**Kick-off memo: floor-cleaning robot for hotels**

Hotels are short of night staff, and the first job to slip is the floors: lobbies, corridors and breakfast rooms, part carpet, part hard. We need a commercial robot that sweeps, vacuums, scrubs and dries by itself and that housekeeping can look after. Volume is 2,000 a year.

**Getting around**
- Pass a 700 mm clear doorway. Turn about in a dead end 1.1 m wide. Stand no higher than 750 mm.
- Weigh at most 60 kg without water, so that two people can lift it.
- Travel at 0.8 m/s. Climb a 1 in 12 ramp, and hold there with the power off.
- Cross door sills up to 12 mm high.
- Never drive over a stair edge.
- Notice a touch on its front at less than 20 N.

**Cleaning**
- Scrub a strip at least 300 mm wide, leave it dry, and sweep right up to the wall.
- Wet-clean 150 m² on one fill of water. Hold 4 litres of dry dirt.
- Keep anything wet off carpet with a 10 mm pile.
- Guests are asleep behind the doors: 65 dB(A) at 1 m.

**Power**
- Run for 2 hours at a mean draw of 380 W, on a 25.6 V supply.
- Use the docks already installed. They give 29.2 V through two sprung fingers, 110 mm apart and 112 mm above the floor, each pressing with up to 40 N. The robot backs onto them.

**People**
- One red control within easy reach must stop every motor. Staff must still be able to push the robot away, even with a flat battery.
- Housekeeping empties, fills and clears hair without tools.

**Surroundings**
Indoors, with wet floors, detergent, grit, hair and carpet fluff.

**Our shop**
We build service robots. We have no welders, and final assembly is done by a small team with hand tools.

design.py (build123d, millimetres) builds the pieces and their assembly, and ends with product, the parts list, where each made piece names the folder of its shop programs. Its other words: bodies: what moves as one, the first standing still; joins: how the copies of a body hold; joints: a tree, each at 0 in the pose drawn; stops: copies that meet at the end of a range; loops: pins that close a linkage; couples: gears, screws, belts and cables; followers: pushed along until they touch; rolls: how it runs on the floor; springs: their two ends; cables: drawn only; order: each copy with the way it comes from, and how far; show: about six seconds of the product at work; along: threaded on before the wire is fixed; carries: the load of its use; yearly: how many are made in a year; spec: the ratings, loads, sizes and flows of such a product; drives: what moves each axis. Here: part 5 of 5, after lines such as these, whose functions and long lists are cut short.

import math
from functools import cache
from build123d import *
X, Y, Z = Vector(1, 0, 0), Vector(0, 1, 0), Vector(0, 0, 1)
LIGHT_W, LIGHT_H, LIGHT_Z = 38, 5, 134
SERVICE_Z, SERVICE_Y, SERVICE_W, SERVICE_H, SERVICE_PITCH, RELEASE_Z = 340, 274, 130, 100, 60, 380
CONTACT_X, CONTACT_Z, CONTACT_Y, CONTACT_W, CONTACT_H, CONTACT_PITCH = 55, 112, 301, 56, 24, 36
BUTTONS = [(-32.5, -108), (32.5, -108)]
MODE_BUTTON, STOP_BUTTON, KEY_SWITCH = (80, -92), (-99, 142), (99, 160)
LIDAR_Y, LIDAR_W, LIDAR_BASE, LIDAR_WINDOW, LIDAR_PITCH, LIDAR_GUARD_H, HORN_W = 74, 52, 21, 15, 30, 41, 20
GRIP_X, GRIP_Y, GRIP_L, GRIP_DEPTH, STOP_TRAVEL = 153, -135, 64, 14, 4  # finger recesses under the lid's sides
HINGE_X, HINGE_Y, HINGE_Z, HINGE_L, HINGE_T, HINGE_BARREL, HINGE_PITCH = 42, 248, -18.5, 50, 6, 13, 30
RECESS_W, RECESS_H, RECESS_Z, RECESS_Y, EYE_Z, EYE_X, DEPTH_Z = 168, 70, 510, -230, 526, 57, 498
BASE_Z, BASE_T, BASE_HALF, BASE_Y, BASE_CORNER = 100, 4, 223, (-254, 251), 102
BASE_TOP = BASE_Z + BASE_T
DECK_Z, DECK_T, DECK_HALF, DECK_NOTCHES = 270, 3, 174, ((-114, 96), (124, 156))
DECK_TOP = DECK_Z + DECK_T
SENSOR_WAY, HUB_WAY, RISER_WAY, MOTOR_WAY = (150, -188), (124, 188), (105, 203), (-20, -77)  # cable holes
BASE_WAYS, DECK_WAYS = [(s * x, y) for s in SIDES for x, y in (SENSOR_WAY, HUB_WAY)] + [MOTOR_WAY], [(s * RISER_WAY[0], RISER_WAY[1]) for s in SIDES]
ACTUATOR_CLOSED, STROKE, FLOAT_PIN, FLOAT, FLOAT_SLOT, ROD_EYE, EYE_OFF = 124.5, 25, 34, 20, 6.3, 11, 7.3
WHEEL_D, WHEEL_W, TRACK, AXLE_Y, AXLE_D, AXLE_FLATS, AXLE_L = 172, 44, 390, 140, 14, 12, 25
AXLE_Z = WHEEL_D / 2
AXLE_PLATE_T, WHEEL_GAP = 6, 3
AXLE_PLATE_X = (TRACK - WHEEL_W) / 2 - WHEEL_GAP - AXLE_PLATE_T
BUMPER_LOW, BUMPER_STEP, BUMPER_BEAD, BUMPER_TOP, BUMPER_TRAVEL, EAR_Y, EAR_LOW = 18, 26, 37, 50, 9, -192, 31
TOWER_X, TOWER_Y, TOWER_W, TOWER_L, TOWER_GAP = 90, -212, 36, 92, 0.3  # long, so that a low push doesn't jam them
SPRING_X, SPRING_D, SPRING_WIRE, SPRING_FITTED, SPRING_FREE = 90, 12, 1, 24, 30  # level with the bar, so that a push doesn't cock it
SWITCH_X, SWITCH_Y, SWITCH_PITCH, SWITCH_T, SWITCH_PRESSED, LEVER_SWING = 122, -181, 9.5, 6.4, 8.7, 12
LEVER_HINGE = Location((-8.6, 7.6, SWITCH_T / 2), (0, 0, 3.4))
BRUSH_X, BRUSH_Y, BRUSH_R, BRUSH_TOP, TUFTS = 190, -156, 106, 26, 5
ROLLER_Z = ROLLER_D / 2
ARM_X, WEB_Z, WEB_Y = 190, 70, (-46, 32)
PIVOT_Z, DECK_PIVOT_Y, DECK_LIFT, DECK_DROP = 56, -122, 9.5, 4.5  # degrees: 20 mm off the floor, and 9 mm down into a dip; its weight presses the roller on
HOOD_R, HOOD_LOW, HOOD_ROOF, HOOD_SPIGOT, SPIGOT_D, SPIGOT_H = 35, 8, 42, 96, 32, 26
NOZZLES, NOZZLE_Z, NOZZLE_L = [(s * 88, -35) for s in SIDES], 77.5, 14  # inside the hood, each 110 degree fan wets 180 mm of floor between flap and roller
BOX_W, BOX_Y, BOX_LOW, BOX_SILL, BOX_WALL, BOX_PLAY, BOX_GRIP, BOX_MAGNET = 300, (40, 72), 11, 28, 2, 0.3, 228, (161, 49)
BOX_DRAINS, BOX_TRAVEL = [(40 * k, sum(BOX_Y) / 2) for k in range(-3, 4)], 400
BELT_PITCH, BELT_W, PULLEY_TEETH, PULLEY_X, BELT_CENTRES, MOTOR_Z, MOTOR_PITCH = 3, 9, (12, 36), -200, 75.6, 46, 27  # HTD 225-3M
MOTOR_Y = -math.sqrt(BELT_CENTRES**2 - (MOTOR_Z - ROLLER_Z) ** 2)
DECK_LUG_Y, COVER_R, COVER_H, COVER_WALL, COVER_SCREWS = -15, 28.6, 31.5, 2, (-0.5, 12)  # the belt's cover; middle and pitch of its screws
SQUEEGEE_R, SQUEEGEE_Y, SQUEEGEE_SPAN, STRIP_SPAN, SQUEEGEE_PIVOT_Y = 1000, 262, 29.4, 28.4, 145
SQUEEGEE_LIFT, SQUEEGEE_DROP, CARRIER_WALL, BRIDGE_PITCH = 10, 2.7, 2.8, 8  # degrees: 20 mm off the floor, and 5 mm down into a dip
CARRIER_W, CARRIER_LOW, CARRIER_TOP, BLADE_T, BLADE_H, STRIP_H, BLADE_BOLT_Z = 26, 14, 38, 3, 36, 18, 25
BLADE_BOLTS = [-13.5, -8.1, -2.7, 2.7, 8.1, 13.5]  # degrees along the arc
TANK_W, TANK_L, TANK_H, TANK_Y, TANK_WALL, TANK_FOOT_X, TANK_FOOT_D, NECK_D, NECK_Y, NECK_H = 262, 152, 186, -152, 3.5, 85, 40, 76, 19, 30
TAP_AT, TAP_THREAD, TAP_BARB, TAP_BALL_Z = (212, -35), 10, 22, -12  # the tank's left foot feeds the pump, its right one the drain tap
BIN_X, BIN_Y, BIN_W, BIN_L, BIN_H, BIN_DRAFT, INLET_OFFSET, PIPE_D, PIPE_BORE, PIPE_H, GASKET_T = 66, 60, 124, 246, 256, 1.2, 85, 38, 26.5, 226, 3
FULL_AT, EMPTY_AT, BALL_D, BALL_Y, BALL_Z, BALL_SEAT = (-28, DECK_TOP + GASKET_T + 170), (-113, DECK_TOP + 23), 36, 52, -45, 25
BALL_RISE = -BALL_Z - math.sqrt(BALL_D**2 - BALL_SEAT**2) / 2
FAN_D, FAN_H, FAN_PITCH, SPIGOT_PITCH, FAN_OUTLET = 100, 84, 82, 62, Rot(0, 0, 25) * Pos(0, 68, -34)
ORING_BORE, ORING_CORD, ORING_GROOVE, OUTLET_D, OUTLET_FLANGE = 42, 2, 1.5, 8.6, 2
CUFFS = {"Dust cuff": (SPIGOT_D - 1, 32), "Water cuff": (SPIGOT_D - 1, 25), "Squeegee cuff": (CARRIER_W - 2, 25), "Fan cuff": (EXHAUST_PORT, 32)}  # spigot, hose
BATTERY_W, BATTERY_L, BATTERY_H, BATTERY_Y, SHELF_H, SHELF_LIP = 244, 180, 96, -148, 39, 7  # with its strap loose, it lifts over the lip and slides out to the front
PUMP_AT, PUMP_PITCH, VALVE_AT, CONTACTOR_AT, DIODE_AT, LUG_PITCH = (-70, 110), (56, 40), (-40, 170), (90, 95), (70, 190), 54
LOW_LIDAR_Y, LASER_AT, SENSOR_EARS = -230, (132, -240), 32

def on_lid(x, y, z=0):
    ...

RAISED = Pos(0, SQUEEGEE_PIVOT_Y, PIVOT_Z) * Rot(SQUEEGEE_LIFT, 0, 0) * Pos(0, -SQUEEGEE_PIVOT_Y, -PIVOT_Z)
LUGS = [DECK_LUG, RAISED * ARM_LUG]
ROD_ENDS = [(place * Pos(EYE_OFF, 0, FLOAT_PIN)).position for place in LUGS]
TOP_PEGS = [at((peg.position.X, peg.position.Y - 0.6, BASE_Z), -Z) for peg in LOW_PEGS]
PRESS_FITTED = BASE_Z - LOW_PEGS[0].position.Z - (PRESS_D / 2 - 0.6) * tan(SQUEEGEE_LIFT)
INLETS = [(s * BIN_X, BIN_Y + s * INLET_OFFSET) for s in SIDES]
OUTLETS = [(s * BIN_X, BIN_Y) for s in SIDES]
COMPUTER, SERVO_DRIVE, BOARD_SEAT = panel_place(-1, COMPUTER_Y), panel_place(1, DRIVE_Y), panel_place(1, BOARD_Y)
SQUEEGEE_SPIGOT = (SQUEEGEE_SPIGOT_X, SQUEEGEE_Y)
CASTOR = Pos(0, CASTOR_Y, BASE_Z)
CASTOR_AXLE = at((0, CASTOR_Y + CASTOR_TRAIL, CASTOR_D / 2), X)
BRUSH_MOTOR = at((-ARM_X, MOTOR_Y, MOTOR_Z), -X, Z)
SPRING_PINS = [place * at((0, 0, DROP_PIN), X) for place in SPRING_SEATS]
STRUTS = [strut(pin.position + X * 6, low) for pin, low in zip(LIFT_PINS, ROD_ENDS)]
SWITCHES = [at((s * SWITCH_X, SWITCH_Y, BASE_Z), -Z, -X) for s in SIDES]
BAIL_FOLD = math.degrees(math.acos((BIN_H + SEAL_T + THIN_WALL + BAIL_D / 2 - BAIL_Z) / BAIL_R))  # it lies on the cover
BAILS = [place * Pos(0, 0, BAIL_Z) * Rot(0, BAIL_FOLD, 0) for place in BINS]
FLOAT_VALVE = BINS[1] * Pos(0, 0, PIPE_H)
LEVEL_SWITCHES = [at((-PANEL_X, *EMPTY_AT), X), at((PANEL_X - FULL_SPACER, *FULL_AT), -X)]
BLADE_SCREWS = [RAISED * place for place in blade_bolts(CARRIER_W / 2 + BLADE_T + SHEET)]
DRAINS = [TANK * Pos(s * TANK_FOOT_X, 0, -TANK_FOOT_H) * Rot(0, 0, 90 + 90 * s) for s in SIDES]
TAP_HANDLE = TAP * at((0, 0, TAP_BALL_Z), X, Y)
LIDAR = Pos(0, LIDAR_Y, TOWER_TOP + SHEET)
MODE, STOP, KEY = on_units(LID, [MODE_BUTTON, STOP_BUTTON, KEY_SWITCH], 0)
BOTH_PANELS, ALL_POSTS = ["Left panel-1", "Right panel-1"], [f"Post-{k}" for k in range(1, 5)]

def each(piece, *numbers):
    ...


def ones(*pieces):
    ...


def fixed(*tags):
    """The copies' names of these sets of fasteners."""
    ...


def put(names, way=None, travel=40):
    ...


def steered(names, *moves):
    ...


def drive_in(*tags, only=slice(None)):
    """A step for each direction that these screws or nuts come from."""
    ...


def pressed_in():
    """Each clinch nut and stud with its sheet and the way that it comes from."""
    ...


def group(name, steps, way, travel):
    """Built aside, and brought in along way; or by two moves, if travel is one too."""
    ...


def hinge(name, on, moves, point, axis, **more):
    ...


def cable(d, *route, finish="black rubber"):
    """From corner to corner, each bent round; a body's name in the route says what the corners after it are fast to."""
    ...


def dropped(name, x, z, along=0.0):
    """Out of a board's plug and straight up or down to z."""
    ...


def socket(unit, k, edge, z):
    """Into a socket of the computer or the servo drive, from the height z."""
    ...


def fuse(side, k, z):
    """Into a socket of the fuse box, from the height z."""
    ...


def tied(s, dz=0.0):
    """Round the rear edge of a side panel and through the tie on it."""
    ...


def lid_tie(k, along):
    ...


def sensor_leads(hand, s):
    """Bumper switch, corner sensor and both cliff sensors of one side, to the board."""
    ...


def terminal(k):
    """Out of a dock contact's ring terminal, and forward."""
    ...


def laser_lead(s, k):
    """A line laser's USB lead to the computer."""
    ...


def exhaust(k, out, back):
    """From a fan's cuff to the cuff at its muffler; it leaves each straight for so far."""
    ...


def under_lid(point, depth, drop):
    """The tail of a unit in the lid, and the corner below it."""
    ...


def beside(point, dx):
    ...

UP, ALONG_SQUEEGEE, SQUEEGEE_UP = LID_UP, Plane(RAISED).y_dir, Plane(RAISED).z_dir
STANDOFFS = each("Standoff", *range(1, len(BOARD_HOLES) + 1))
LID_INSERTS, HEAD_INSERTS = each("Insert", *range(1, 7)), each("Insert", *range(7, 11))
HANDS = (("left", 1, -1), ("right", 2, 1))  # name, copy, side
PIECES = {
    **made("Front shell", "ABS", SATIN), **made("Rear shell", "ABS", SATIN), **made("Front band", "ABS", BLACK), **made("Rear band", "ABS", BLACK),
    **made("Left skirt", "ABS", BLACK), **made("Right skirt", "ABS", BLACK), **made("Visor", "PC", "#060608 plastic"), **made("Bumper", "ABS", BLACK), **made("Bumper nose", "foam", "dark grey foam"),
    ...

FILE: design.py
BODIES = {
    "chassis": ones("Base plate"),
    **{f"{hand} wheel": each("Hub rotor", k) + each("Tyre", k) for hand, k, _ in HANDS},
    "castor fork": ones("Castor fork"),
    "castor wheel": ones("Castor wheel"),
    **{f"{hand} brush": [f"Gear motor shaft-{k}", f"Brush hub-{k}", f"Brush ring-{k}", f"Side brush-{k}", fixed("hubs")[k - 1]] for hand, k, _ in HANDS},
    "deck": ones("Deck frame", "Brush hood", "Box trough", "Brush motor", "Belt", "Belt cover", "Hood flap", "Ramp", "Idler plate") + each("Bearing housing", 1, 2) + each("Outer ring", 1, 2, 3, 4) + each("Nozzle", 1, 2)
    + each("Pivot screw", 1, 2) + each("Magnet", 5) + each("Skid", 1, 2) + each("Thumb screw", 1, 2) + ["Float bracket-1", "Dust cuff-2", *fixed("pivot nuts")[:2]]
    + fixed("hood", "deck lug", "deck lug nuts", "housings", "brush motor", "belt cover", "trough", "skids", "nozzle nuts"),
    "debris box": ["Debris box-1", "Magnet-6"],
    "drain tap": ones("Tap handle"),
    "roller": ones("Roller", "Drive spindle", "Cross pin", "Roller pulley", "E-clip") + each("Inner ring", 1, 2) + fixed("pulleys")[1:],
    "idler": ones("Idler spindle") + each("E-clip", 2) + each("Inner ring", 3, 4),
    "brush rotor": ones("Brush motor shaft", "Motor pulley") + fixed("pulleys")[:1],
    "squeegee": ones("Squeegee arm", "Squeegee carrier", "Front blade", "Rear blade", "Front strip", "Rear strip", "Squeegee cuff") + each("Pivot screw", 3, 4)
    + each("Blade screw", *range(1, len(BLADE_BOLTS) + 1)) + each("Carrier screw", 1, 2) + each("Carrier insert", 1, 2)
    + each("End plug", 1, 2) + each("Spring peg", 1, 2) + ["Float bracket-2", *fixed("pivot nuts")[2:]] + fixed("low pegs", "low pegs nuts", "blade nuts", "arm lug", "arm lug nuts"),
    **{f"{tool} {part}": each(piece, k) for k, tool in enumerate(("deck", "squeegee"), 1) for part, piece in (("actuator", "Actuator case"), ("ram", "Actuator rod"))},
    **{f"{tool} pin": [f"Float pin-{k + 1}", *(fixed(tag)[k] for tag in ("eye washers", "float washers", "float nuts"))] for k, tool in enumerate(("deck", "squeegee"))},
    **{f"{hand} bail": each("Bail", k) for hand, k, _ in HANDS},
    "float": ones("Float ball"),
    "bumper": ones("Bumper", "Bumper nose"),
    **{f"{hand} switch lever": each("Switch lever", k) for hand, k, _ in HANDS},
    "stop button": ones("Stop button head"),
    "lid": ones("Lid", "Control panel", "Mode button", "Stop button body", "Key switch", "Plinth", "Lidar guard", "Lidar base", "Lidar window", "Ring nut M18")
    + [name for piece in ("Lit button", "Button cap", "Ring nut M30", "Ring nut M22", "Moving leaf", "Hinge tongue", "Magnet", "Tie mount") for name in each(piece, 1, 2)] + LID_INSERTS
    + fixed("lidar", "plinth", "lid leaves", "tongues"),
}

JOINS = [
    *[[f"Pivot bush-{k}", f"Pivot bracket-{k}", "press"] for k in range(1, 5)],
    *[[f"Outer ring-{k}", f"Bearing housing-{(k + 1) // 2}", "press"] for k in range(1, 5)],
    *[[f"Inner ring-{k}", "Drive spindle-1" if k < 3 else "Idler spindle-1", "press"] for k in range(1, 5)],
    ["Cross pin-1", "Drive spindle-1", "press"],  # the roller's notch also shuts it in
    *[[name, "Right panel-1", "press"] for name in STANDOFFS], *[[name, sheet, "press"] for name, sheet, _ in pressed_in()], *[[name, "Front strip-1", "press"] for name in fixed("blade nuts")],
    *[[f"Button cap-{k}", f"Lit button-{k}", "press"] for k in (1, 2)],  # one bought unit, which holds its cap inside
    # knurled, and melted in
    *[[name, host, "press"] for names, host in ((LID_INSERTS, "Lid-1"), (HEAD_INSERTS, "Head-1"), (each("Carrier insert", 1, 2), "Squeegee carrier-1")) for name in names],
    # rubber that is stretched or squeezed, and tapers that wedge
    *[[*two, "press"] for two in (ones("Tank cap", "Clean tank"), ones("Dust cuff", "Hose spigot"), ("Dust cuff-2", "Brush hood-1"),
                                  ("Water cuff-1", "Hose spigot-2"), ones("Squeegee cuff", "Squeegee carrier"), ones("Filter", "Bin"), ("Float valve-1", "Bin-2"),
                                  ("Inlet elbow-1", "Bin-2"))],
    *[[*two, "press"] for k in (1, 2) for two in ((f"Outlet bush-{k}", "Clean tank-1"), (f"Tank outlet-{k}", f"Outlet bush-{k}"), (f"Fan cuff-{k}", f"Fan-{k}"), (f"Dust cuff-{k + 2}", f"Hose spigot-{k + 2}"))],
    [*ones("Bumper nose", "Bumper"), "glue"], [*ones("Hood flap", "Brush hood"), "glue"], [*ones("Ramp", "Box trough"), "glue"],
    *[[f"Magnet-{k}", host, "glue"] for k, host in enumerate(ones("Lid", "Lid", "Head", "Head", "Brush hood", "Debris box"), 1)],
    *[[f"Tie mount-{k}", host, "glue"] for k, host in enumerate(["Lid-1", "Lid-1", *BOTH_PANELS], 1)], ["Status light-1", "Visor-1", "glue"],
    *[join for k in (1, 2) for join in (
        [f"Low window-{k}", "Front band-1", "glue"], [f"Corner window-{k}", "Front band-1", "glue"], [f"End plug-{k}", "Squeegee carrier-1", "glue"], [f"Battery pad-{k}", "Battery strap-1", "glue"],
        [f"Hair sleeve-{k}", "Base plate-1", "glue"], [f"Brush ring-{k}", f"Brush hub-{k}", "press"], [f"Side brush-{k}", f"Brush ring-{k}", "press"],
        [f"Muffler-{k}", "Upper deck-1", "glue"], [f"Bin gasket-{k}", "Upper deck-1", "glue"],
        [f"Bin-{k}", f"Bin gasket-{k}", "rests"],  # the gasket also grips its collars
        [f"Cover seal-{k}", f"Bin cover-{k}", "press"], [f"Cover seal-{k}", f"Bin-{k}", "rests"])],
]


def slide(name, on, moves, point, axis, span, **more):
    return {"name": name, "type": "slide", "on": on, "moves": moves, "at": list(point), "axis": list(axis), "range": span, **more}


DRAWN_IN = [(case.position - ram.position).length - ACTUATOR_CLOSED for case, ram in STRUTS]
RUN_OUT = [drawn - STROKE for drawn in DRAWN_IN]
LANDED = ACTUATOR_CLOSED - (STRUTS[1][0].position - (RAISED.inverse() * STRUTS[1][1]).position).length  # the stroke at which the blades touch the floor


def hanging(tool):
    """The tool hangs on its pin, at the top of the slot."""
    return {f"{tool} float.slide": 0, f"{tool} float.turn": 0}


def lift_joints(tool, k, pivot_y, span):
    """The actuator runs from one end switch to the other; the floor, not the actuator, sets the working height."""
    case, _ = STRUTS[k]
    return [hinge(f"{tool} lift", "chassis", tool, (0, pivot_y, PIVOT_Z), X, range=span),
            hinge(f"{tool} actuator swing", "chassis", f"{tool} actuator", case.position, X),
            slide(f"{tool} actuator stroke", f"{tool} actuator", f"{tool} ram", case.position, Plane(case).z_dir, [RUN_OUT[k], DRAWN_IN[k]], after=hanging(tool)),
            {**slide(f"{tool} float", tool, f"{tool} pin", ROD_ENDS[k], Plane(LUGS[k]).z_dir, {"slide": [-FLOAT, 0]}, holds_by="load", after={f"{tool} actuator stroke": RUN_OUT[k]}),
             "type": "turn-slide", "about": list(X)}]


JOINTS = [
    *[hinge(f"{hand} wheel", "chassis", f"{hand} wheel", (s * TRACK / 2, AXLE_Y, AXLE_Z), X) for hand, _, s in HANDS],
    hinge("castor swivel", "chassis", "castor fork", CASTOR.position, Z),
    hinge("castor wheel", "castor fork", "castor wheel", CASTOR_AXLE.position, X),
    *[hinge(f"{hand} brush", "chassis", f"{hand} brush", (s * BRUSH_X, BRUSH_Y, BASE_TOP), Z * -s) for hand, _, s in HANDS],
    *lift_joints("deck", 0, DECK_PIVOT_Y, [-DECK_DROP, DECK_LIFT]),
    *[hinge(name, "deck", name, (x, 0, ROLLER_Z), X) for name, x in (("roller", -ARM_X), ("idler", ARM_X))],
    hinge("brush rotor", "deck", "brush rotor", BRUSH_MOTOR.position, X),
    slide("debris box", "deck", "debris box", (0, sum(BOX_Y) / 2, BOX_LOW), X, [0, BOX_TRAVEL], comes_out=True),  # pushed home, a pair of magnets holds it
    hinge("drain tap", "chassis", "drain tap", TAP_HANDLE.position, X, range=[0, 90]),
    *lift_joints("squeegee", 1, SQUEEGEE_PIVOT_Y, [-SQUEEGEE_LIFT - SQUEEGEE_DROP, 0]),
    slide("bumper", "chassis", "bumper", (0, TOWER_Y, BASE_Z), Y, [0, BUMPER_TRAVEL]),
    slide("float", "chassis", "float", (FLOAT_VALVE * Pos(0, BALL_Y, BALL_Z)).position, Z, [0, BALL_RISE], holds_by="load"),
    *[hinge(f"{hand} bail", "chassis", f"{hand} bail", place.position, Y * s, range=[0, 2 * BAIL_FOLD], holds_by="hand", after={"lid": 95}) for (hand, _, s), place in zip(HANDS, BAILS)],
    *[hinge(f"{hand} switch lever", "chassis", f"{hand} switch lever", (place * LEVER_HINGE).position, -Z, range=[0, LEVER_SWING]) for (hand, *_), place in zip(HANDS, SWITCHES)],
    hinge("lid", "chassis", "lid", on_lid(0, HINGE_Y, HINGE_Z + HINGE_BARREL / 2), -X, range=[0, 95], holds_by=ones("Fixed leaf", "Moving leaf")),  # shut, two pairs of magnets also hold it
    slide("stop button", "lid", "stop button", STOP.position, -UP, [0, STOP_TRAVEL], holds_by=ones("Stop button body", "Stop button head")),
]

DRIVES = [
    *[{"joint": f"{hand} wheel", "by": [f"Hub stator-{k}", f"Hub rotor-{k}"], "rated": 7, "peak": 18, "speed": 660, "brake": True} for hand, k, _ in HANDS],
    *[{"joint": f"{hand} brush", "by": [f"Gear motor-{k}", f"Gear motor shaft-{k}"], "rated": 0.35, "peak": 1.2, "speed": 600} for hand, k, _ in HANDS],
    {"joint": "roller", "by": ones("Brush motor", "Brush motor shaft"), "rated": 0.9, "peak": 1.8, "speed": 6000},
    *[{"joint": f"{tool} actuator stroke", "by": [f"Actuator case-{k}", f"Actuator rod-{k}"], "rated": 200, "peak": 200, "speed": 10, "brake": True} for k, tool in enumerate(("deck", "squeegee"), 1)],
]


def spindle_steps(k, s, piece):
    out = X * s
    spindle = [put(ones(piece)), *[put([f"Outer ring-{n}", f"Inner ring-{n}"], out, 45) for n in (2 * k - 1, 2 * k)], put([f"E-clip-{k}"], -Z, 16), *([put(ones("Cross pin"), Y, 25)] if k == 1 else [])]
    return [put([f"Bearing housing-{k}"]), *group(piece.lower(), spindle, -out, 50)]


def clinched(sheet):
    """A sheet, and what is pressed into it."""
    ways = {}
    for name, host, way in pressed_in():
        if host == sheet:
            ways.setdefault(way, []).append(name)
    return [put([sheet]), *[put(names, way, 20) for way, names in ways.items()]]


def float_steps(k):
    """An actuator, pinned to the slotted bracket of its tool."""
    return [put([f"Actuator case-{k}", f"Actuator rod-{k}"]), put([f"Float pin-{k}"], X, 30), put(fixed("eye washers")[k - 1:k], -X, 20), put([f"Float bracket-{k}"], -X, 20),
            put(fixed("float washers")[k - 1:k], -X, 12), *drive_in("float nuts", only=slice(k - 1, k))]


def panel_steps(names, nuts, way):
    return [put(names, way, 55), put(nuts, -way, 45)]


ORDER = [
    *clinched("Base plate-1"), put(each("Base grommet", *range(1, len(BASE_WAYS) + 1)), Z, 12),
    put(ones("Castor plate", "Castor fork", "Castor wheel"), -Z), *drive_in("castor nuts"),
    put(ones("Flat lidar", "Pump", "Water valve", "Contactor", "Dock diode", "Fuse box"), Z, 70), *drive_in("low lidar"), put(fixed("units"), Z, 70),
    *[step for hand, k, s in HANDS for step in group(f"{hand} wheel", [
        put([f"Hub stator-{k}", f"Hub rotor-{k}", f"Tyre-{k}"]), put([f"Axle plate-{k}"], X * -s), *drive_in("axle nuts", only=slice(k - 1, k))], X * s, 90)],
    *[step for hand, k, s in HANDS for step in group(f"{hand} brace", clinched(f"Brace-{k}"), X * -s, 20)], *drive_in("axles"),
    put(each("Tyre wiper", 1, 2), Z), put(each("Wiper strip", 1, 2), Z), *drive_in("wipers"),
    *[put([f"Gear motor-{k}", f"Gear motor shaft-{k}"], Z) for k in (1, 2)], *drive_in("gear motors"), put(each("Hair sleeve", 1, 2), -Z, 80), put(each("Brush hub", 1, 2), -Z, 80), *drive_in("hubs"),
    *[step for name in ALL_POSTS for step in group(name.lower(), clinched(name), Z, 40)], *drive_in("post feet"),
    *[put([f"Bumper switch-{k}", f"Switch lever-{k}"], -Z) for k in (1, 2)], *drive_in("switches"),
    put(each("Line laser", 1, 2) + each("Corner sensor", 1, 2) + each("Cliff sensor", 1, 2, 3, 4), -Z), *drive_in("sensors"),
    *panel_steps(ones("Drain tap", "Tap handle"), ones("Ring nut M10"), -Z),
    put(each("Pivot bracket", 1, 2, 3, 4) + each("Spring peg", 3, 4), -Z), *drive_in("low brackets", only=slice(0, 8)), *drive_in("top pegs"),
    *[put(each("Pivot bush", k, k + 2), X * -s, 10) for _, k, s in HANDS],
    *group("squeegee", [
        *clinched("Squeegee arm-1"), put(each("Spring peg", 1, 2), SQUEEGEE_UP), *drive_in("low pegs nuts"), *group("squeegee actuator", float_steps(2), SQUEEGEE_UP, 40),
        *drive_in("arm lug nuts"), put(each("Squeegee spring", 1, 2), Z, 15)], Z * -12, Y * 160),
    *[put([f"Pivot screw-{k + 2}"], X * s, 22) for _, k, s in HANDS], *drive_in("pivot nuts", only=slice(2, 4)),
    *group("carrier", [
        put(ones("Squeegee carrier")), put(each("Carrier insert", 1, 2), SQUEEGEE_UP, 10), put(ones("Front blade"), -ALONG_SQUEEGEE), put(ones("Rear blade"), ALONG_SQUEEGEE),
        *group("front strip", [put(ones("Front strip")), *drive_in("blade nuts")], -ALONG_SQUEEGEE, 40), put(ones("Rear strip"), ALONG_SQUEEGEE),
        *[put([f"Blade screw-{k}"], Plane(place).z_dir, 45) for k, place in enumerate(BLADE_SCREWS, 1)], put(each("End plug", 1, 2), -SQUEEGEE_UP),
        put(each("Carrier screw", 1, 2) + ones("Squeegee cuff"), SQUEEGEE_UP, 25)], ALONG_SQUEEGEE, 90),
    *group("deck", [
        *clinched("Deck frame-1"),
        *group("hood", [put(ones("Brush hood")), put(each("Magnet", 5), -Z, 10), put(ones("Hood flap"), -Y),
                        *group("trough", [put(ones("Box trough")), put(ones("Ramp"), -Y)], -Z, 40), *drive_in("trough")], -Z, 100), *drive_in("hood"),
        put(ones("Skid"), -Z), *drive_in("skids", only=slice(0, 2)),
        *[step for hand, k, _ in HANDS for step in group(f"{hand} nozzle", [put([f"Nozzle-{k}"]), put(fixed("nozzle nuts")[k - 1:k], -Z, 15)], Z, 15)], put(["Dust cuff-2"], Z, 25),
        *group("left bearing", spindle_steps(1, -1, "Drive spindle"), -X, 45), *drive_in("housings", only=slice(0, 3)),
        put(ones("Brush motor", "Brush motor shaft"), X), *drive_in("brush motor"), put(ones("Motor pulley", "Roller pulley"), -X, 30), *drive_in("pulleys"),
        {"put": ones("Belt"), "in_place": "wound"},  # the endless belt is slipped over the pulleys while the motor is slack
        put(ones("Belt cover"), -X), *drive_in("belt cover"),
        *group("deck actuator", float_steps(1), Z, 40), *drive_in("deck lug nuts")], -Z, 270),
    *[put([f"Pivot screw-{k}"], X * s, 22) for _, k, s in HANDS], *drive_in("pivot nuts", only=slice(0, 2)),
    *group("bumper", [put(ones("Bumper")), put(ones("Bumper nose"), -Y)], -Z, 100), put(fixed("guide washers"), -Z, 60), put(each("Bumper guide", 1, 2, 3, 4), -Z, 70), *drive_in("guide nuts"),
    *[step for hand, k, _ in HANDS for step in group(f"{hand} bumper spring", [
        put([f"Drop bracket-{k}"]), *drive_in("spring pegs", only=slice(k - 1, k)), *drive_in("pin nuts", only=slice(k + 1, k + 2)), put([f"Bumper spring-{k}"], -Y, 15)], -Z, 90)],
    *drive_in("low brackets", only=slice(8, 12)), put(each("Brush ring", 1, 2), -Z, 12), put(each("Side brush", 1, 2), -Z),
    put(ones("Battery tray"), Z), put(fixed("tray"), Z, 180),
    put(ones("Battery"), Z), *group("battery strap", [put(ones("Battery strap")), put(each("Battery pad", 1, 2), -Z, 150)], Z, 150), *drive_in("battery"),
    *group("upper deck", [
        *clinched("Upper deck-1"), put(each("Deck grommet", 1, 2), Z, 12), put(each("O-ring", 1, 2), -Z), put(each("Hose spigot", 1, 2) + ["Lift bracket-1", "Drop bracket-3"] + each("Fan", 1, 2), -Z),
        *drive_in("under deck nuts"), put(ones("Dust cuff", "Water cuff"), -Z, 25), put(each("Bin gasket", 1, 2), Z),
        put(each("O-ring", 3, 4), -Y, 15), put(each("Hose spigot", 3, 4), -Y, 15), *drive_in("exhausts nuts"), put(each("Dust cuff", 3, 4), -Y, 20), put(each("Muffler", 1, 2), Y),
        put(each("Fan cuff", 1, 2), Plane(FAN_OUTLET).y_dir, 20)], Z, 100),
    *drive_in("post tops", "braces"), put(each("Actuator pin", 1, 2), X, 280),
    steered(fixed("pin nuts")[:1], X * -13, Y * -45, X * -250), put(fixed("pin nuts")[1:2], -X, 220),
    *group("right panel", [*clinched("Right panel-1"), put(STANDOFFS, -X, 15), put(["Tie mount-4"], X), put(ones("Switch spacer"), -X), *panel_steps(["Level switch-2"], ["Ring nut M18-6"], -X)], Z, 40),
    *group("left panel", [*clinched("Left panel-1"), put(["Tie mount-3"], -X), *panel_steps(["Level switch-1"], ["Ring nut M18-5"], X)], Z, 40),
    *[steered(fixed("panels")[4 * k - 4:4 * k], Z * 12, X * s * 80) for _, k, s in HANDS],
    *group("clean tank", [put(ones("Clean tank")), put(each("Outlet bush", 1, 2), -Z, 12), put(each("Tank outlet", 1, 2), -Z, 24)], Z, 330), *group("tank strap", clinched("Tank strap-1"), Z, 90), *drive_in("tank strap"),
    put(ones("Computer"), -X), put(ones("Servo drive", "Control board"), X), *drive_in("electronics", "board"),
    *[step for hand, k, s in HANDS for step in group(f"{hand} rail", clinched(f"Seam rail-{k}"), X * s, 110)], steered(fixed("rail feet"), Z * 30, Y * -300), *drive_in("rail heads"),
    *group("front band", [put(ones("Front band")), put(each("Low window", 1, 2) + each("Corner window", 1, 2), -Y)], -Y, 240),
    *group("visor", [put(ones("Visor")), put(ones("Status light"), -Y, 12)], -Y, 80), *drive_in("visor"),
    put(ones("Front shell"), -Y, 290),
    *group("rear band", [put(ones("Rear band")), *[step for hand, k, _ in HANDS for step in group(f"{hand} contact", clinched(f"Charge contact-{k}"), Y, 40)], *drive_in("contacts nuts"),
                         put(fixed("band washers"), -Y, 15), *drive_in("band nuts"), put(each("Ring terminal", 1, 2), -Y, 15), put(fixed("spring washers"), -Y, 15), *drive_in("terminals nuts")], Y, 70),
    *group("rear shell", [put(ones("Rear shell")), *panel_steps(ones("Charge socket", "Breaker", "Release switch"), each("Ring nut M22", 3, 4, 5), Y)], Y, 300), *drive_in("rear covers", "seams"),
    put(ones("Left skirt"), -X, 70), put(ones("Right skirt"), X, 70), *drive_in("skirts"),
    put(ones("Roller"), X, 470), *group("idler", [put(ones("Idler plate")), *group("right bearing", spindle_steps(2, 1, "Idler spindle"), X, 45), *drive_in("housings", only=slice(3, 6)),
                                                  put(["Skid-2"], -X), *drive_in("skids", only=slice(2, 4))], X, 120),
    put(each("Thumb screw", 1, 2), X, 80), *group("debris box", [put(ones("Debris box")), put(["Magnet-6"], Z, 10)], X, BOX_TRAVEL + 40),
    *group("head", [
        put(ones("Head")), put(HEAD_INSERTS + each("Magnet", 3, 4), UP, 10), *group("camera bracket", clinched("Camera bracket-1"), -UP, 40), *drive_in("camera bracket"), put(ones("Bezel"), -Y),
        *panel_steps(ones("Lamp", "Colour camera", "Ultrasonic sensor"), each("Ring nut M18", 2, 3, 4), -Y), put(ones("Depth camera"), Y, 15), *drive_in("depth camera nuts")], Z, 180),
    *drive_in("head"),
    put(ones("Tank cap"), Z, 110),
    *[step for (hand, k, _), fittings in zip(HANDS, ([ones("Filter")], [ones("Float valve", "Float ball"), ones("Inlet elbow")])) for step in group(f"{hand} bin", [
        put([f"Bin-{k}"]), put([f"Bin key-{k}"], -Z), *drive_in("bin keys", only=slice(k - 1, k)),
        *[put(names, Z, 120) for names in fittings], *group(f"{hand} cover", [put([f"Bin cover-{k}"]), put([f"Cover seal-{k}"], -Z, 15)], Z, 30), put([f"Bail-{k}"], Z, 50)], Z, 360)],
    *group("lid", [
        put(ones("Lid")), put(LID_INSERTS + each("Magnet", 1, 2), -UP, 10), put(each("Tie mount", 1, 2), -UP), put(ones("Control panel"), UP),
        *[put([f"Lit button-{k}", f"Button cap-{k}"], UP) for k in (1, 2)], put(ones("Stop button body", "Stop button head"), UP, 55),
        *panel_steps(ones("Mode button", "Key switch"), each("Ring nut M30", 1, 2) + each("Ring nut M22", 1, 2) + ones("Ring nut M18"), UP),
        *group("lidar", [put(ones("Plinth")), put(ones("Lidar guard"), Z), put(ones("Lidar base", "Lidar window"), Z, 50), *drive_in("lidar")], UP, 20), *drive_in("plinth"),
        put(each("Hinge tongue", 1, 2), -UP), *drive_in("tongues"), *[put([f"Fixed leaf-{k}", f"Moving leaf-{k}"], -UP) for k in (1, 2)], *drive_in("lid leaves")], UP, 60),
    *drive_in("head leaves"),
]

DUCT_Z, STUD_Z, BATTERY_PLUG = 257, BASE_TOP + 55, (BATTERY_Y + BATTERY_L / 2 + 12, BASE_TOP + SHELF_H + 23)
OUTLET_Z, AXLE_END = DRAINS[0].position.Z - OUTLET_FLANGE - 6, AXLE_PLATE_X + AXLE_PLATE_T - AXLE_L
RED, BLUE, CLEAR_HOSE, GREY_HOSE = "#a02018 rubber", "#20509a rubber", "#bcd4e0 plastic", "#55585c rubber"

# Rails
#   Battery: 25.6 V, fused at 60 A inside; 2 x 6 mm2 through the 40 A breaker to the contactor's input. Charging: 29.2 V 10 A from the socket or the dock's contacts, 2 x 1.5 mm2
#     to the battery's charge port, which is fused at 15 A and which its protection board keeps dead until it sees a charger. The plus contact feeds it through a blocking diode,
#     so neither the battery nor a charger in the socket makes the contacts live.
#   Logic: 24 V 3 A, tapped before the contactor, fused at 5 A in the fuse box and at 4 A on the board; it feeds the computer (25 W), the top lidar through the computer, and the lamps.
#     The board makes 5 V 1 A for the floor sensors and 3.3 V for itself; the computer makes 5 V for both cameras, the flat lidar and the line lasers, all on USB.
#   Stop chain: logic 24 V through the stop button's contact and the key switch; it feeds the contactor's coil, the pump and the valve.
#   Drives: 24 V 40 A from the contactor to the fuse box, so the stop button and the key cut every motor. Without supply the servo drive leaves the hub motors open, and their spring brakes close.
#   Brake release: 24 V from the battery's side of the breaker, through the release switch with its own 2 A breaker, to the servo drive's release input. That lifts both brakes,
#     so that a stopped robot can be pushed; the switch's second pole bars the drive. With a dead battery, a hex key frees each brake through its wheel guard.
# Loads
#   Hub motors, 8 A, peak 21 A, their encoders and their brakes (0.4 A each): servo drive (2 x 15 A, peak 30 A; 30 A fuse, 2 x 4 mm2, CAN from the board), 3 x 1.5 mm2, 2 x 0.25 mm2 and 8 signal cores each.
#   Fans, 7.5 A each (10 A fuses), and roller motor, 4 A, peak 8 A (7.5 A fuse): their own drivers, 2 x 1 mm2 and a speed wire, which the fuse box passes on from the board.
#   Side brush motors and lift actuators, 1 A at stall: four 3.6 A bridges on the board (7.5 A fuse, and 5 A on the board), 2 x 0.5 mm2 each; a 0.5 A resettable fuse
#     in each motor's lead opens at a stall. The actuators stop on their own end switches and lock themselves.
#   Pump 0.25 A, 1 A at a start or stall: a self-protected 2 A MOSFET on the board, with a 3 A Schottky diode and a 0.35 A resettable fuse, 2 x 0.34 mm2.
#   Valve 0.17 A, coil 0.13 A, status light, lamp and button rings: the board's low-side switches, 2 x 0.25 mm2 each.
#   Bumper switches, four cliff sensors, two level switches, ultrasonic sensor, three buttons and the stop button's second contact: contacts or open collectors on the board's inputs.
#     Both corner sensors share the ultrasonic sensor's input. An empty tank or a full bin stops the pump and sends the robot home.
CABLES = [
    # power
    cable(9, (101, *BATTERY_PLUG), (101, 0, 166), (120, 50, 175), (113, 203, 175), (113, 203, 345), (30, 200, 345), (30, 238, 345), finish=RED),
    cable(9, (80, 99, STUD_Z), (97, 203, STUD_Z), (97, 203, 335), (30, 200, 335), (30, 238, 335), finish=RED),
    cable(8, (104, 95, STUD_Z), (132, 95, STUD_Z), *fuse(-1, 2, 166), finish=RED),
    cable(5, (80, 91, STUD_Z), (80, 30, STUD_Z), (130, -6, 156), *fuse(-1, 1, 156), finish=RED),
    cable(8, *fuse(1, 2, 190)[::-1], *socket(SERVO_DRIVE, -2, -1, 235), finish=RED),
    cable(5, *dropped("supply", 196, 240), *fuse(1, 1, 200), finish=RED),
    cable(5, *dropped("contactor", 184, 215, -4), (186, -4, 205), *fuse(1, 0, 180)),
    cable(4, *dropped("contactor", 176, 200, 4), (146, 30, 150), (135, 60, 135), (104, 81, 135)),
    cable(4.5, *fuse(-1, 0, 172)[::-1], (142, -16, 190), (130, 60, 195), (98, 60, 195)),
    cable(4.5, *fuse(-1, -1, 153)[::-1], (110, -30, 148), (20, 30, 150), (0, 60, 195), (-34, 60, 195)),
    cable(5, *fuse(-1, -2, 156)[::-1], (135, -50, 150), (110, -48, 126), (40, MOTOR_WAY[1], 126), (*MOTOR_WAY, 126), (*MOTOR_WAY, 85), "deck", (MOTOR_WAY[0], MOTOR_Y, MOTOR_Z), (75 - ARM_X, MOTOR_Y, MOTOR_Z)),
    cable(6, (-30, 244, 345), (-30, 203, 345), (-113, 203, 345), (-113, 203, 164), (-10, 140, 164), (30, 10, 164), (87, -15, 166), (87, *BATTERY_PLUG), finish=RED),
    cable(4, *terminal(0), (-14, 272, 150), (-8, 274, 310), (-8, 218, 328), (-34, 218, 335), (-34, 244, 335)),
    cable(4, *terminal(1), (DIODE_AT[0], 240, CONTACT_Z + 2), (DIODE_AT[0], DIODE_AT[1] + 10, CONTACT_Z + 2), finish=RED),
    cable(4, (*DIODE_AT, BASE_TOP + 18), (*DIODE_AT, 140), (66, 280, 145), (4, 282, 160), (2, 268, 315), (2, 226, 345), (-26, 226, 345), (-26, 244, 345), finish=RED),
    cable(3, (23, 238, SERVICE_Z), (23, 224, SERVICE_Z), (-4, 224, RELEASE_Z), (-4, 244, RELEASE_Z), finish=RED),
    cable(4, (4, 244, RELEASE_Z + 3), (4, 226, RELEASE_Z + 3), (90, 226, RELEASE_Z), (118, 256, RELEASE_Z), (150, 256, RELEASE_Z), (150, 212, 400), (150, 212, 440), *socket(SERVO_DRIVE, 2, 1, 440)),
    # motors, pump and valve
    cable(6, (AXLE_END, AXLE_Y, AXLE_Z), (HUB_WAY[0], AXLE_Y, AXLE_Z), (HUB_WAY[0], HUB_WAY[1] + 3, AXLE_Z), (*HUB_WAY, 180), *socket(SERVO_DRIVE, 0, -1, 215)),
    cable(6, (-AXLE_END, AXLE_Y, AXLE_Z), (-HUB_WAY[0], AXLE_Y, AXLE_Z), (-HUB_WAY[0], HUB_WAY[1] + 3, AXLE_Z), (-HUB_WAY[0], HUB_WAY[1], 150), (-124, 122, 198), (120, 122, 198), *socket(SERVO_DRIVE, 1, -1, 225)),
    cable(4, *dropped("right brush", 186, 225), (BRUSH_X + 11, BRUSH_Y + 7, 195), (BRUSH_X + 11, BRUSH_Y + 7, BASE_TOP + 55)),
    cable(4, *dropped("left brush", 176, 290), (168, -71, DUCT_Z), (-165, -71, DUCT_Z), (-BRUSH_X - 11, BRUSH_Y + 7, 205), (-BRUSH_X - 11, BRUSH_Y + 7, BASE_TOP + 55)),
    cable(4, *dropped("deck lift", 172, 205), (90, -22, 205), "deck actuator", (62, DECK_LUG_Y, 225), (33, DECK_LUG_Y, 225)),
    cable(4, *dropped("squeegee lift", 168, 196), (134, 40, 190), (128, 121, 190), (24, 121, 190), "squeegee actuator", *[(STRUTS[1][0] * Pos(x, 0, -23)).position for x in (62, 33)]),
    cable(3.5, *dropped("pump", 164, 182), (110, 14, 182), (-128, 20, 178), (-128, PUMP_AT[1], 128), (PUMP_AT[0] - 38, PUMP_AT[1], 128)),
    cable(3.5, *dropped("valve", 164, 181), (110, 21, 181), (-10, 28, 176), (*VALVE_AT, 178), (*VALVE_AT, BASE_TOP + 48)),
    # sensors and lights
    *[lead for hand, _, s in HANDS for lead in sensor_leads(hand, s)], laser_lead(-1, 2), laser_lead(1, 0),
    cable(3, *dropped("levels", 192, 440, 2), (192, *FULL_AT), (LEVEL_SWITCHES[1] * Pos(0, 0, -24)).position),
    cable(3, *dropped("levels", 192, DUCT_Z - 7, -2), (-184, EMPTY_AT[0], DUCT_Z - 7), (-184, *EMPTY_AT), (LEVEL_SWITCHES[0] * Pos(0, 0, -24)).position),
    cable(3, *dropped("light", 162, 200), (146, -64, 175), (146, -64, 110), (52, -64, 110), (52, -120, 136), (48, -256, 136), (12, -258, 135), (12, -270, LIGHT_Z)),
    cable(3.5, (-24, LOW_LIDAR_Y + 10, 112), (-56, LOW_LIDAR_Y + 10, 112), (-56, -50, 120), (-150, -50, 128), *socket(COMPUTER, 1, -1, 250), finish=BLUE),
    cable(4, (-30, -201.5, DEPTH_Z), (-30, -178, DEPTH_Z), (-100, -170, DEPTH_Z), (-100, -71, DEPTH_Z), (-150, -71, DEPTH_Z), (-150, -36, 476), *socket(COMPUTER, 1, 1, 470), finish=BLUE),
    cable(4, (0, -200, EYE_Z), (0, -176, EYE_Z), (-94, -165, 512), (-94, -71, 505), (-158, -71, 505), (-158, -36, 482), *socket(COMPUTER, 0, 1, 480), finish=BLUE),
    cable(3, *dropped("head", 166, 450, 2), (166, -71, 505), (94, -71, 505), (94, -160, 520), (-25, -168, 536), (-EYE_X, -184, EYE_Z), (-EYE_X, -200, EYE_Z)),
    cable(3, *dropped("head", 170, 450, -2), (170, -71, 499), (100, -71, 499), (100, -170, 515), (EYE_X, -180, EYE_Z), (EYE_X, -200, EYE_Z)),
    cable(5, *dropped("computer", 178, 435), (165, -70, 472), (-150, -70, 472), *socket(COMPUTER, 2, 1, 455), finish=BLUE),
    cable(4, *dropped("servo drive", 170, 438), *socket(SERVO_DRIVE, -2, 1, 438), finish=BLUE),
    # the lid: its looms hang in loops behind the bins
    *[cable(3, "lid", *under_lid(beside(a, 4), 30, 14), *under_lid(beside(b, -4), 30, 14)[::-1]) for a, b in (BUTTONS, (BUTTONS[1], MODE_BUTTON))],
    cable(3, "lid", *under_lid(STOP_BUTTON, 44, 14), *under_lid(beside(KEY_SWITCH, -3), 30, 28)[::-1]),
    cable(4, "lid", *under_lid(beside(MODE_BUTTON, 4), 30, 20), lid_tie(1, -130), lid_tie(1, 32), "chassis", (60, 214, 560), (60, 214, 420), (105, 255, 410), *tied(1, 2), *dropped("buttons", 174, 462)[::-1]),
    cable(4, "lid", *under_lid(beside(KEY_SWITCH, 3), 30, 30), "chassis", (92, 212, 548), (85, 214, 400), (122, 258, 395), *tied(1, -2), *dropped("stop", 186, 450)[::-1]),
    cable(5, "lid", LIDAR.position, (0, LIDAR_Y + 1, 570), lid_tie(0, -50), lid_tie(0, 32), "chassis", (-60, 214, 560), (-60, 214, 420), (-105, 255, 410), *tied(-1), *socket(COMPUTER, -2, 1, 464), finish=BLUE),
    # water from the tank through pump and valve to the nozzles, and to the drain tap; air from the hood and the squeegee to the bins, and from the fans out through the rear shell
    cable(7, (-TANK_FOOT_X - 20, TANK_Y, OUTLET_Z), (-138, TANK_Y, OUTLET_Z), (-138, -70, 215), (-138, 45, 155), (14, 60, 150), (14, 103, 138), (-14, 103, 138), finish=CLEAR_HOSE),
    cable(7, (-14, 117, 138), (14, 117, 138), (14, VALVE_AT[1], 116), (VALVE_AT[0] + 24, VALVE_AT[1], 116), finish=CLEAR_HOSE),
    *[cable(7, (VALVE_AT[0] - 24, VALVE_AT[1] + 5 * s, 116), (-121 - 5 * s, VALVE_AT[1] + 5 * s, 116), (-121 - 5 * s, 50, 116), *over, "deck", (x, y, 128), (x, y, NOZZLE_Z + 15), finish=CLEAR_HOSE)
      for s, (x, y), over in zip((1, -1), NOZZLES, ([], [(0, 30, 122)]))],
    cable(7, (TANK_FOOT_X + 20, TANK_Y, OUTLET_Z), (150, TANK_Y, OUTLET_Z), (TAP_AT[0], -100, 245), (*TAP_AT, 200), (*TAP_AT, BASE_Z + TAP_BARB), finish=CLEAR_HOSE),
    exhaust(0, 34, 24), exhaust(1, 34, 24),
    # both suction hoses are polyurethane on a wire helix, which bends round one diameter and shortens by half; 160 and 230 long between their cuffs, they reach the tools at their lowest
    cable(CUFFS["Dust cuff"][1], (*INLETS[0], DECK_Z - SPIGOT_H - 2), (*INLETS[0], 220), (-110, -12, 170), "deck", (-BIN_X, 0, 120), (-BIN_X, 0, HOOD_SPIGOT + 2), finish=GREY_HOSE),
    cable(CUFFS["Water cuff"][1], (*INLETS[1], DECK_Z - SPIGOT_H - 2), (*INLETS[1], 154), "squeegee", *[(RAISED * Pos(*SQUEEGEE_SPIGOT, CARRIER_TOP + z)).position for z in (116, 30)], finish=GREY_HOSE),
]

product = {
    "name": "Hotel floor-cleaning robot",
    "yearly": 2000,
    "pieces": PIECES,
    "bodies": BODIES,
    "joins": JOINS,
    "joints": JOINTS,
    "drives": DRIVES,
    "loops": [{"between": [f"{tool} ram", f"{tool} pin"], "at": list(ram.position), "axis": list(X)} for tool, (_, ram) in zip(("deck", "squeegee"), STRUTS)],
    "couples": [{"follows": "brush rotor", "drive": "roller", "between": ones("Motor pulley", "Roller pulley"), "belt": "Belt-1"}],
    "stops": [{"joint": "bumper", "at": travel, "between": ones("Bumper", "Bumper guide")} for travel in (0, BUMPER_TRAVEL)] + [{"joint": "lid", "at": 0, "between": ones("Lid", "Head")}]
    + [{"joint": f"{tool} float.slide", "at": end, "between": [f"Float pin-{k}", f"Float bracket-{k}"]} for k, tool in enumerate(("deck", "squeegee"), 1) for end in (-FLOAT, 0)]
    + [{"joint": f"{hand} bail", "at": end, "between": [f"Bail-{k}", f"Bin cover-{k}"]} for hand, k, _ in HANDS for end in (0, 2 * BAIL_FOLD)]
    + [{"joint": "debris box", "at": 0, "between": ones("Debris box", "Brush hood")}]
    + [{"joint": "float", "at": end, "between": ones("Float ball", "Float valve")} for end in (0, BALL_RISE)],
    "springs": [{"copy": f"Bumper spring-{k}", "from": ["chassis", list(pin.position)], "to": ["bumper", list(pin.position - Y * SPRING_FITTED)]} for k, pin in enumerate(SPRING_PINS, 1)]
    + [{"copy": f"Squeegee spring-{k}", "from": ["chassis", list(peg.position)], "to": ["squeegee", list(peg.position - Z * PRESS_FITTED)]} for k, peg in enumerate(TOP_PEGS, 1)],
    "followers": [{"joint": f"{hand} switch lever", "between": [f"Switch lever-{k}", "Bumper-1"], "toward": 1} for hand, k, _ in HANDS],
    "rolls": {"along": list(-Y), "wheels": [["left wheel", "Tyre-1"], ["right wheel", "Tyre-2"], ["castor wheel", "Castor wheel-1"]]},
    "cables": CABLES,
    "order": ORDER,
    "carries": [{"on": ones("Clean tank"), "newtons": 65}, {"on": each("Bin", 1, 2), "newtons": 70}],
    "show": [
        {"move": {"roll": 400, "left brush": 720, "right brush": 720, "roller": 1440}, "seconds": 2, "steady": True},
        {"move": {"squeegee actuator stroke": LANDED, **hanging("squeegee"), "left brush": 1080, "right brush": 1080, "roller": 2160}, "seconds": 1},
        {"move": {"roll": 700, "left brush": 1620, "right brush": 1620, "roller": 3240}, "seconds": 1.5, "steady": True},
        {"move": {"deck actuator stroke": DRAWN_IN[0], "squeegee actuator stroke": 0, **hanging("deck"), **hanging("squeegee")}, "seconds": 1},
        {"move": {"lid": 95}, "seconds": 1},
        {"move": {"lid": 0, "deck actuator stroke": 0, **hanging("deck")}, "seconds": 1},
        {"move": {"debris box": 250}, "seconds": 1},
        {"move": {"debris box": 0}, "seconds": 1},
    ],
    "spec": {
        "grams": 50000,
        "size": [562, 612, 664], "volts": 25.6, "watts": 380, "run_hours": 2,
        "flows": [{"of": "water", "bar": 0.02, "in": [-TANK_FOOT_X, TANK_Y, DECK_TOP + 30], "out": [-TANK_FOOT_X - 19, TANK_Y, OUTLET_Z], "bore": 3},
                  {"of": "air", "bar": 0.1, "in": [*INLETS[1], DECK_Z - SPIGOT_H + 3], "out": [*OUTLETS[1], DECK_Z - 6], "open": {"float": 0}, "shut": {"float": BALL_RISE}, "bore": 18}],
    },
}
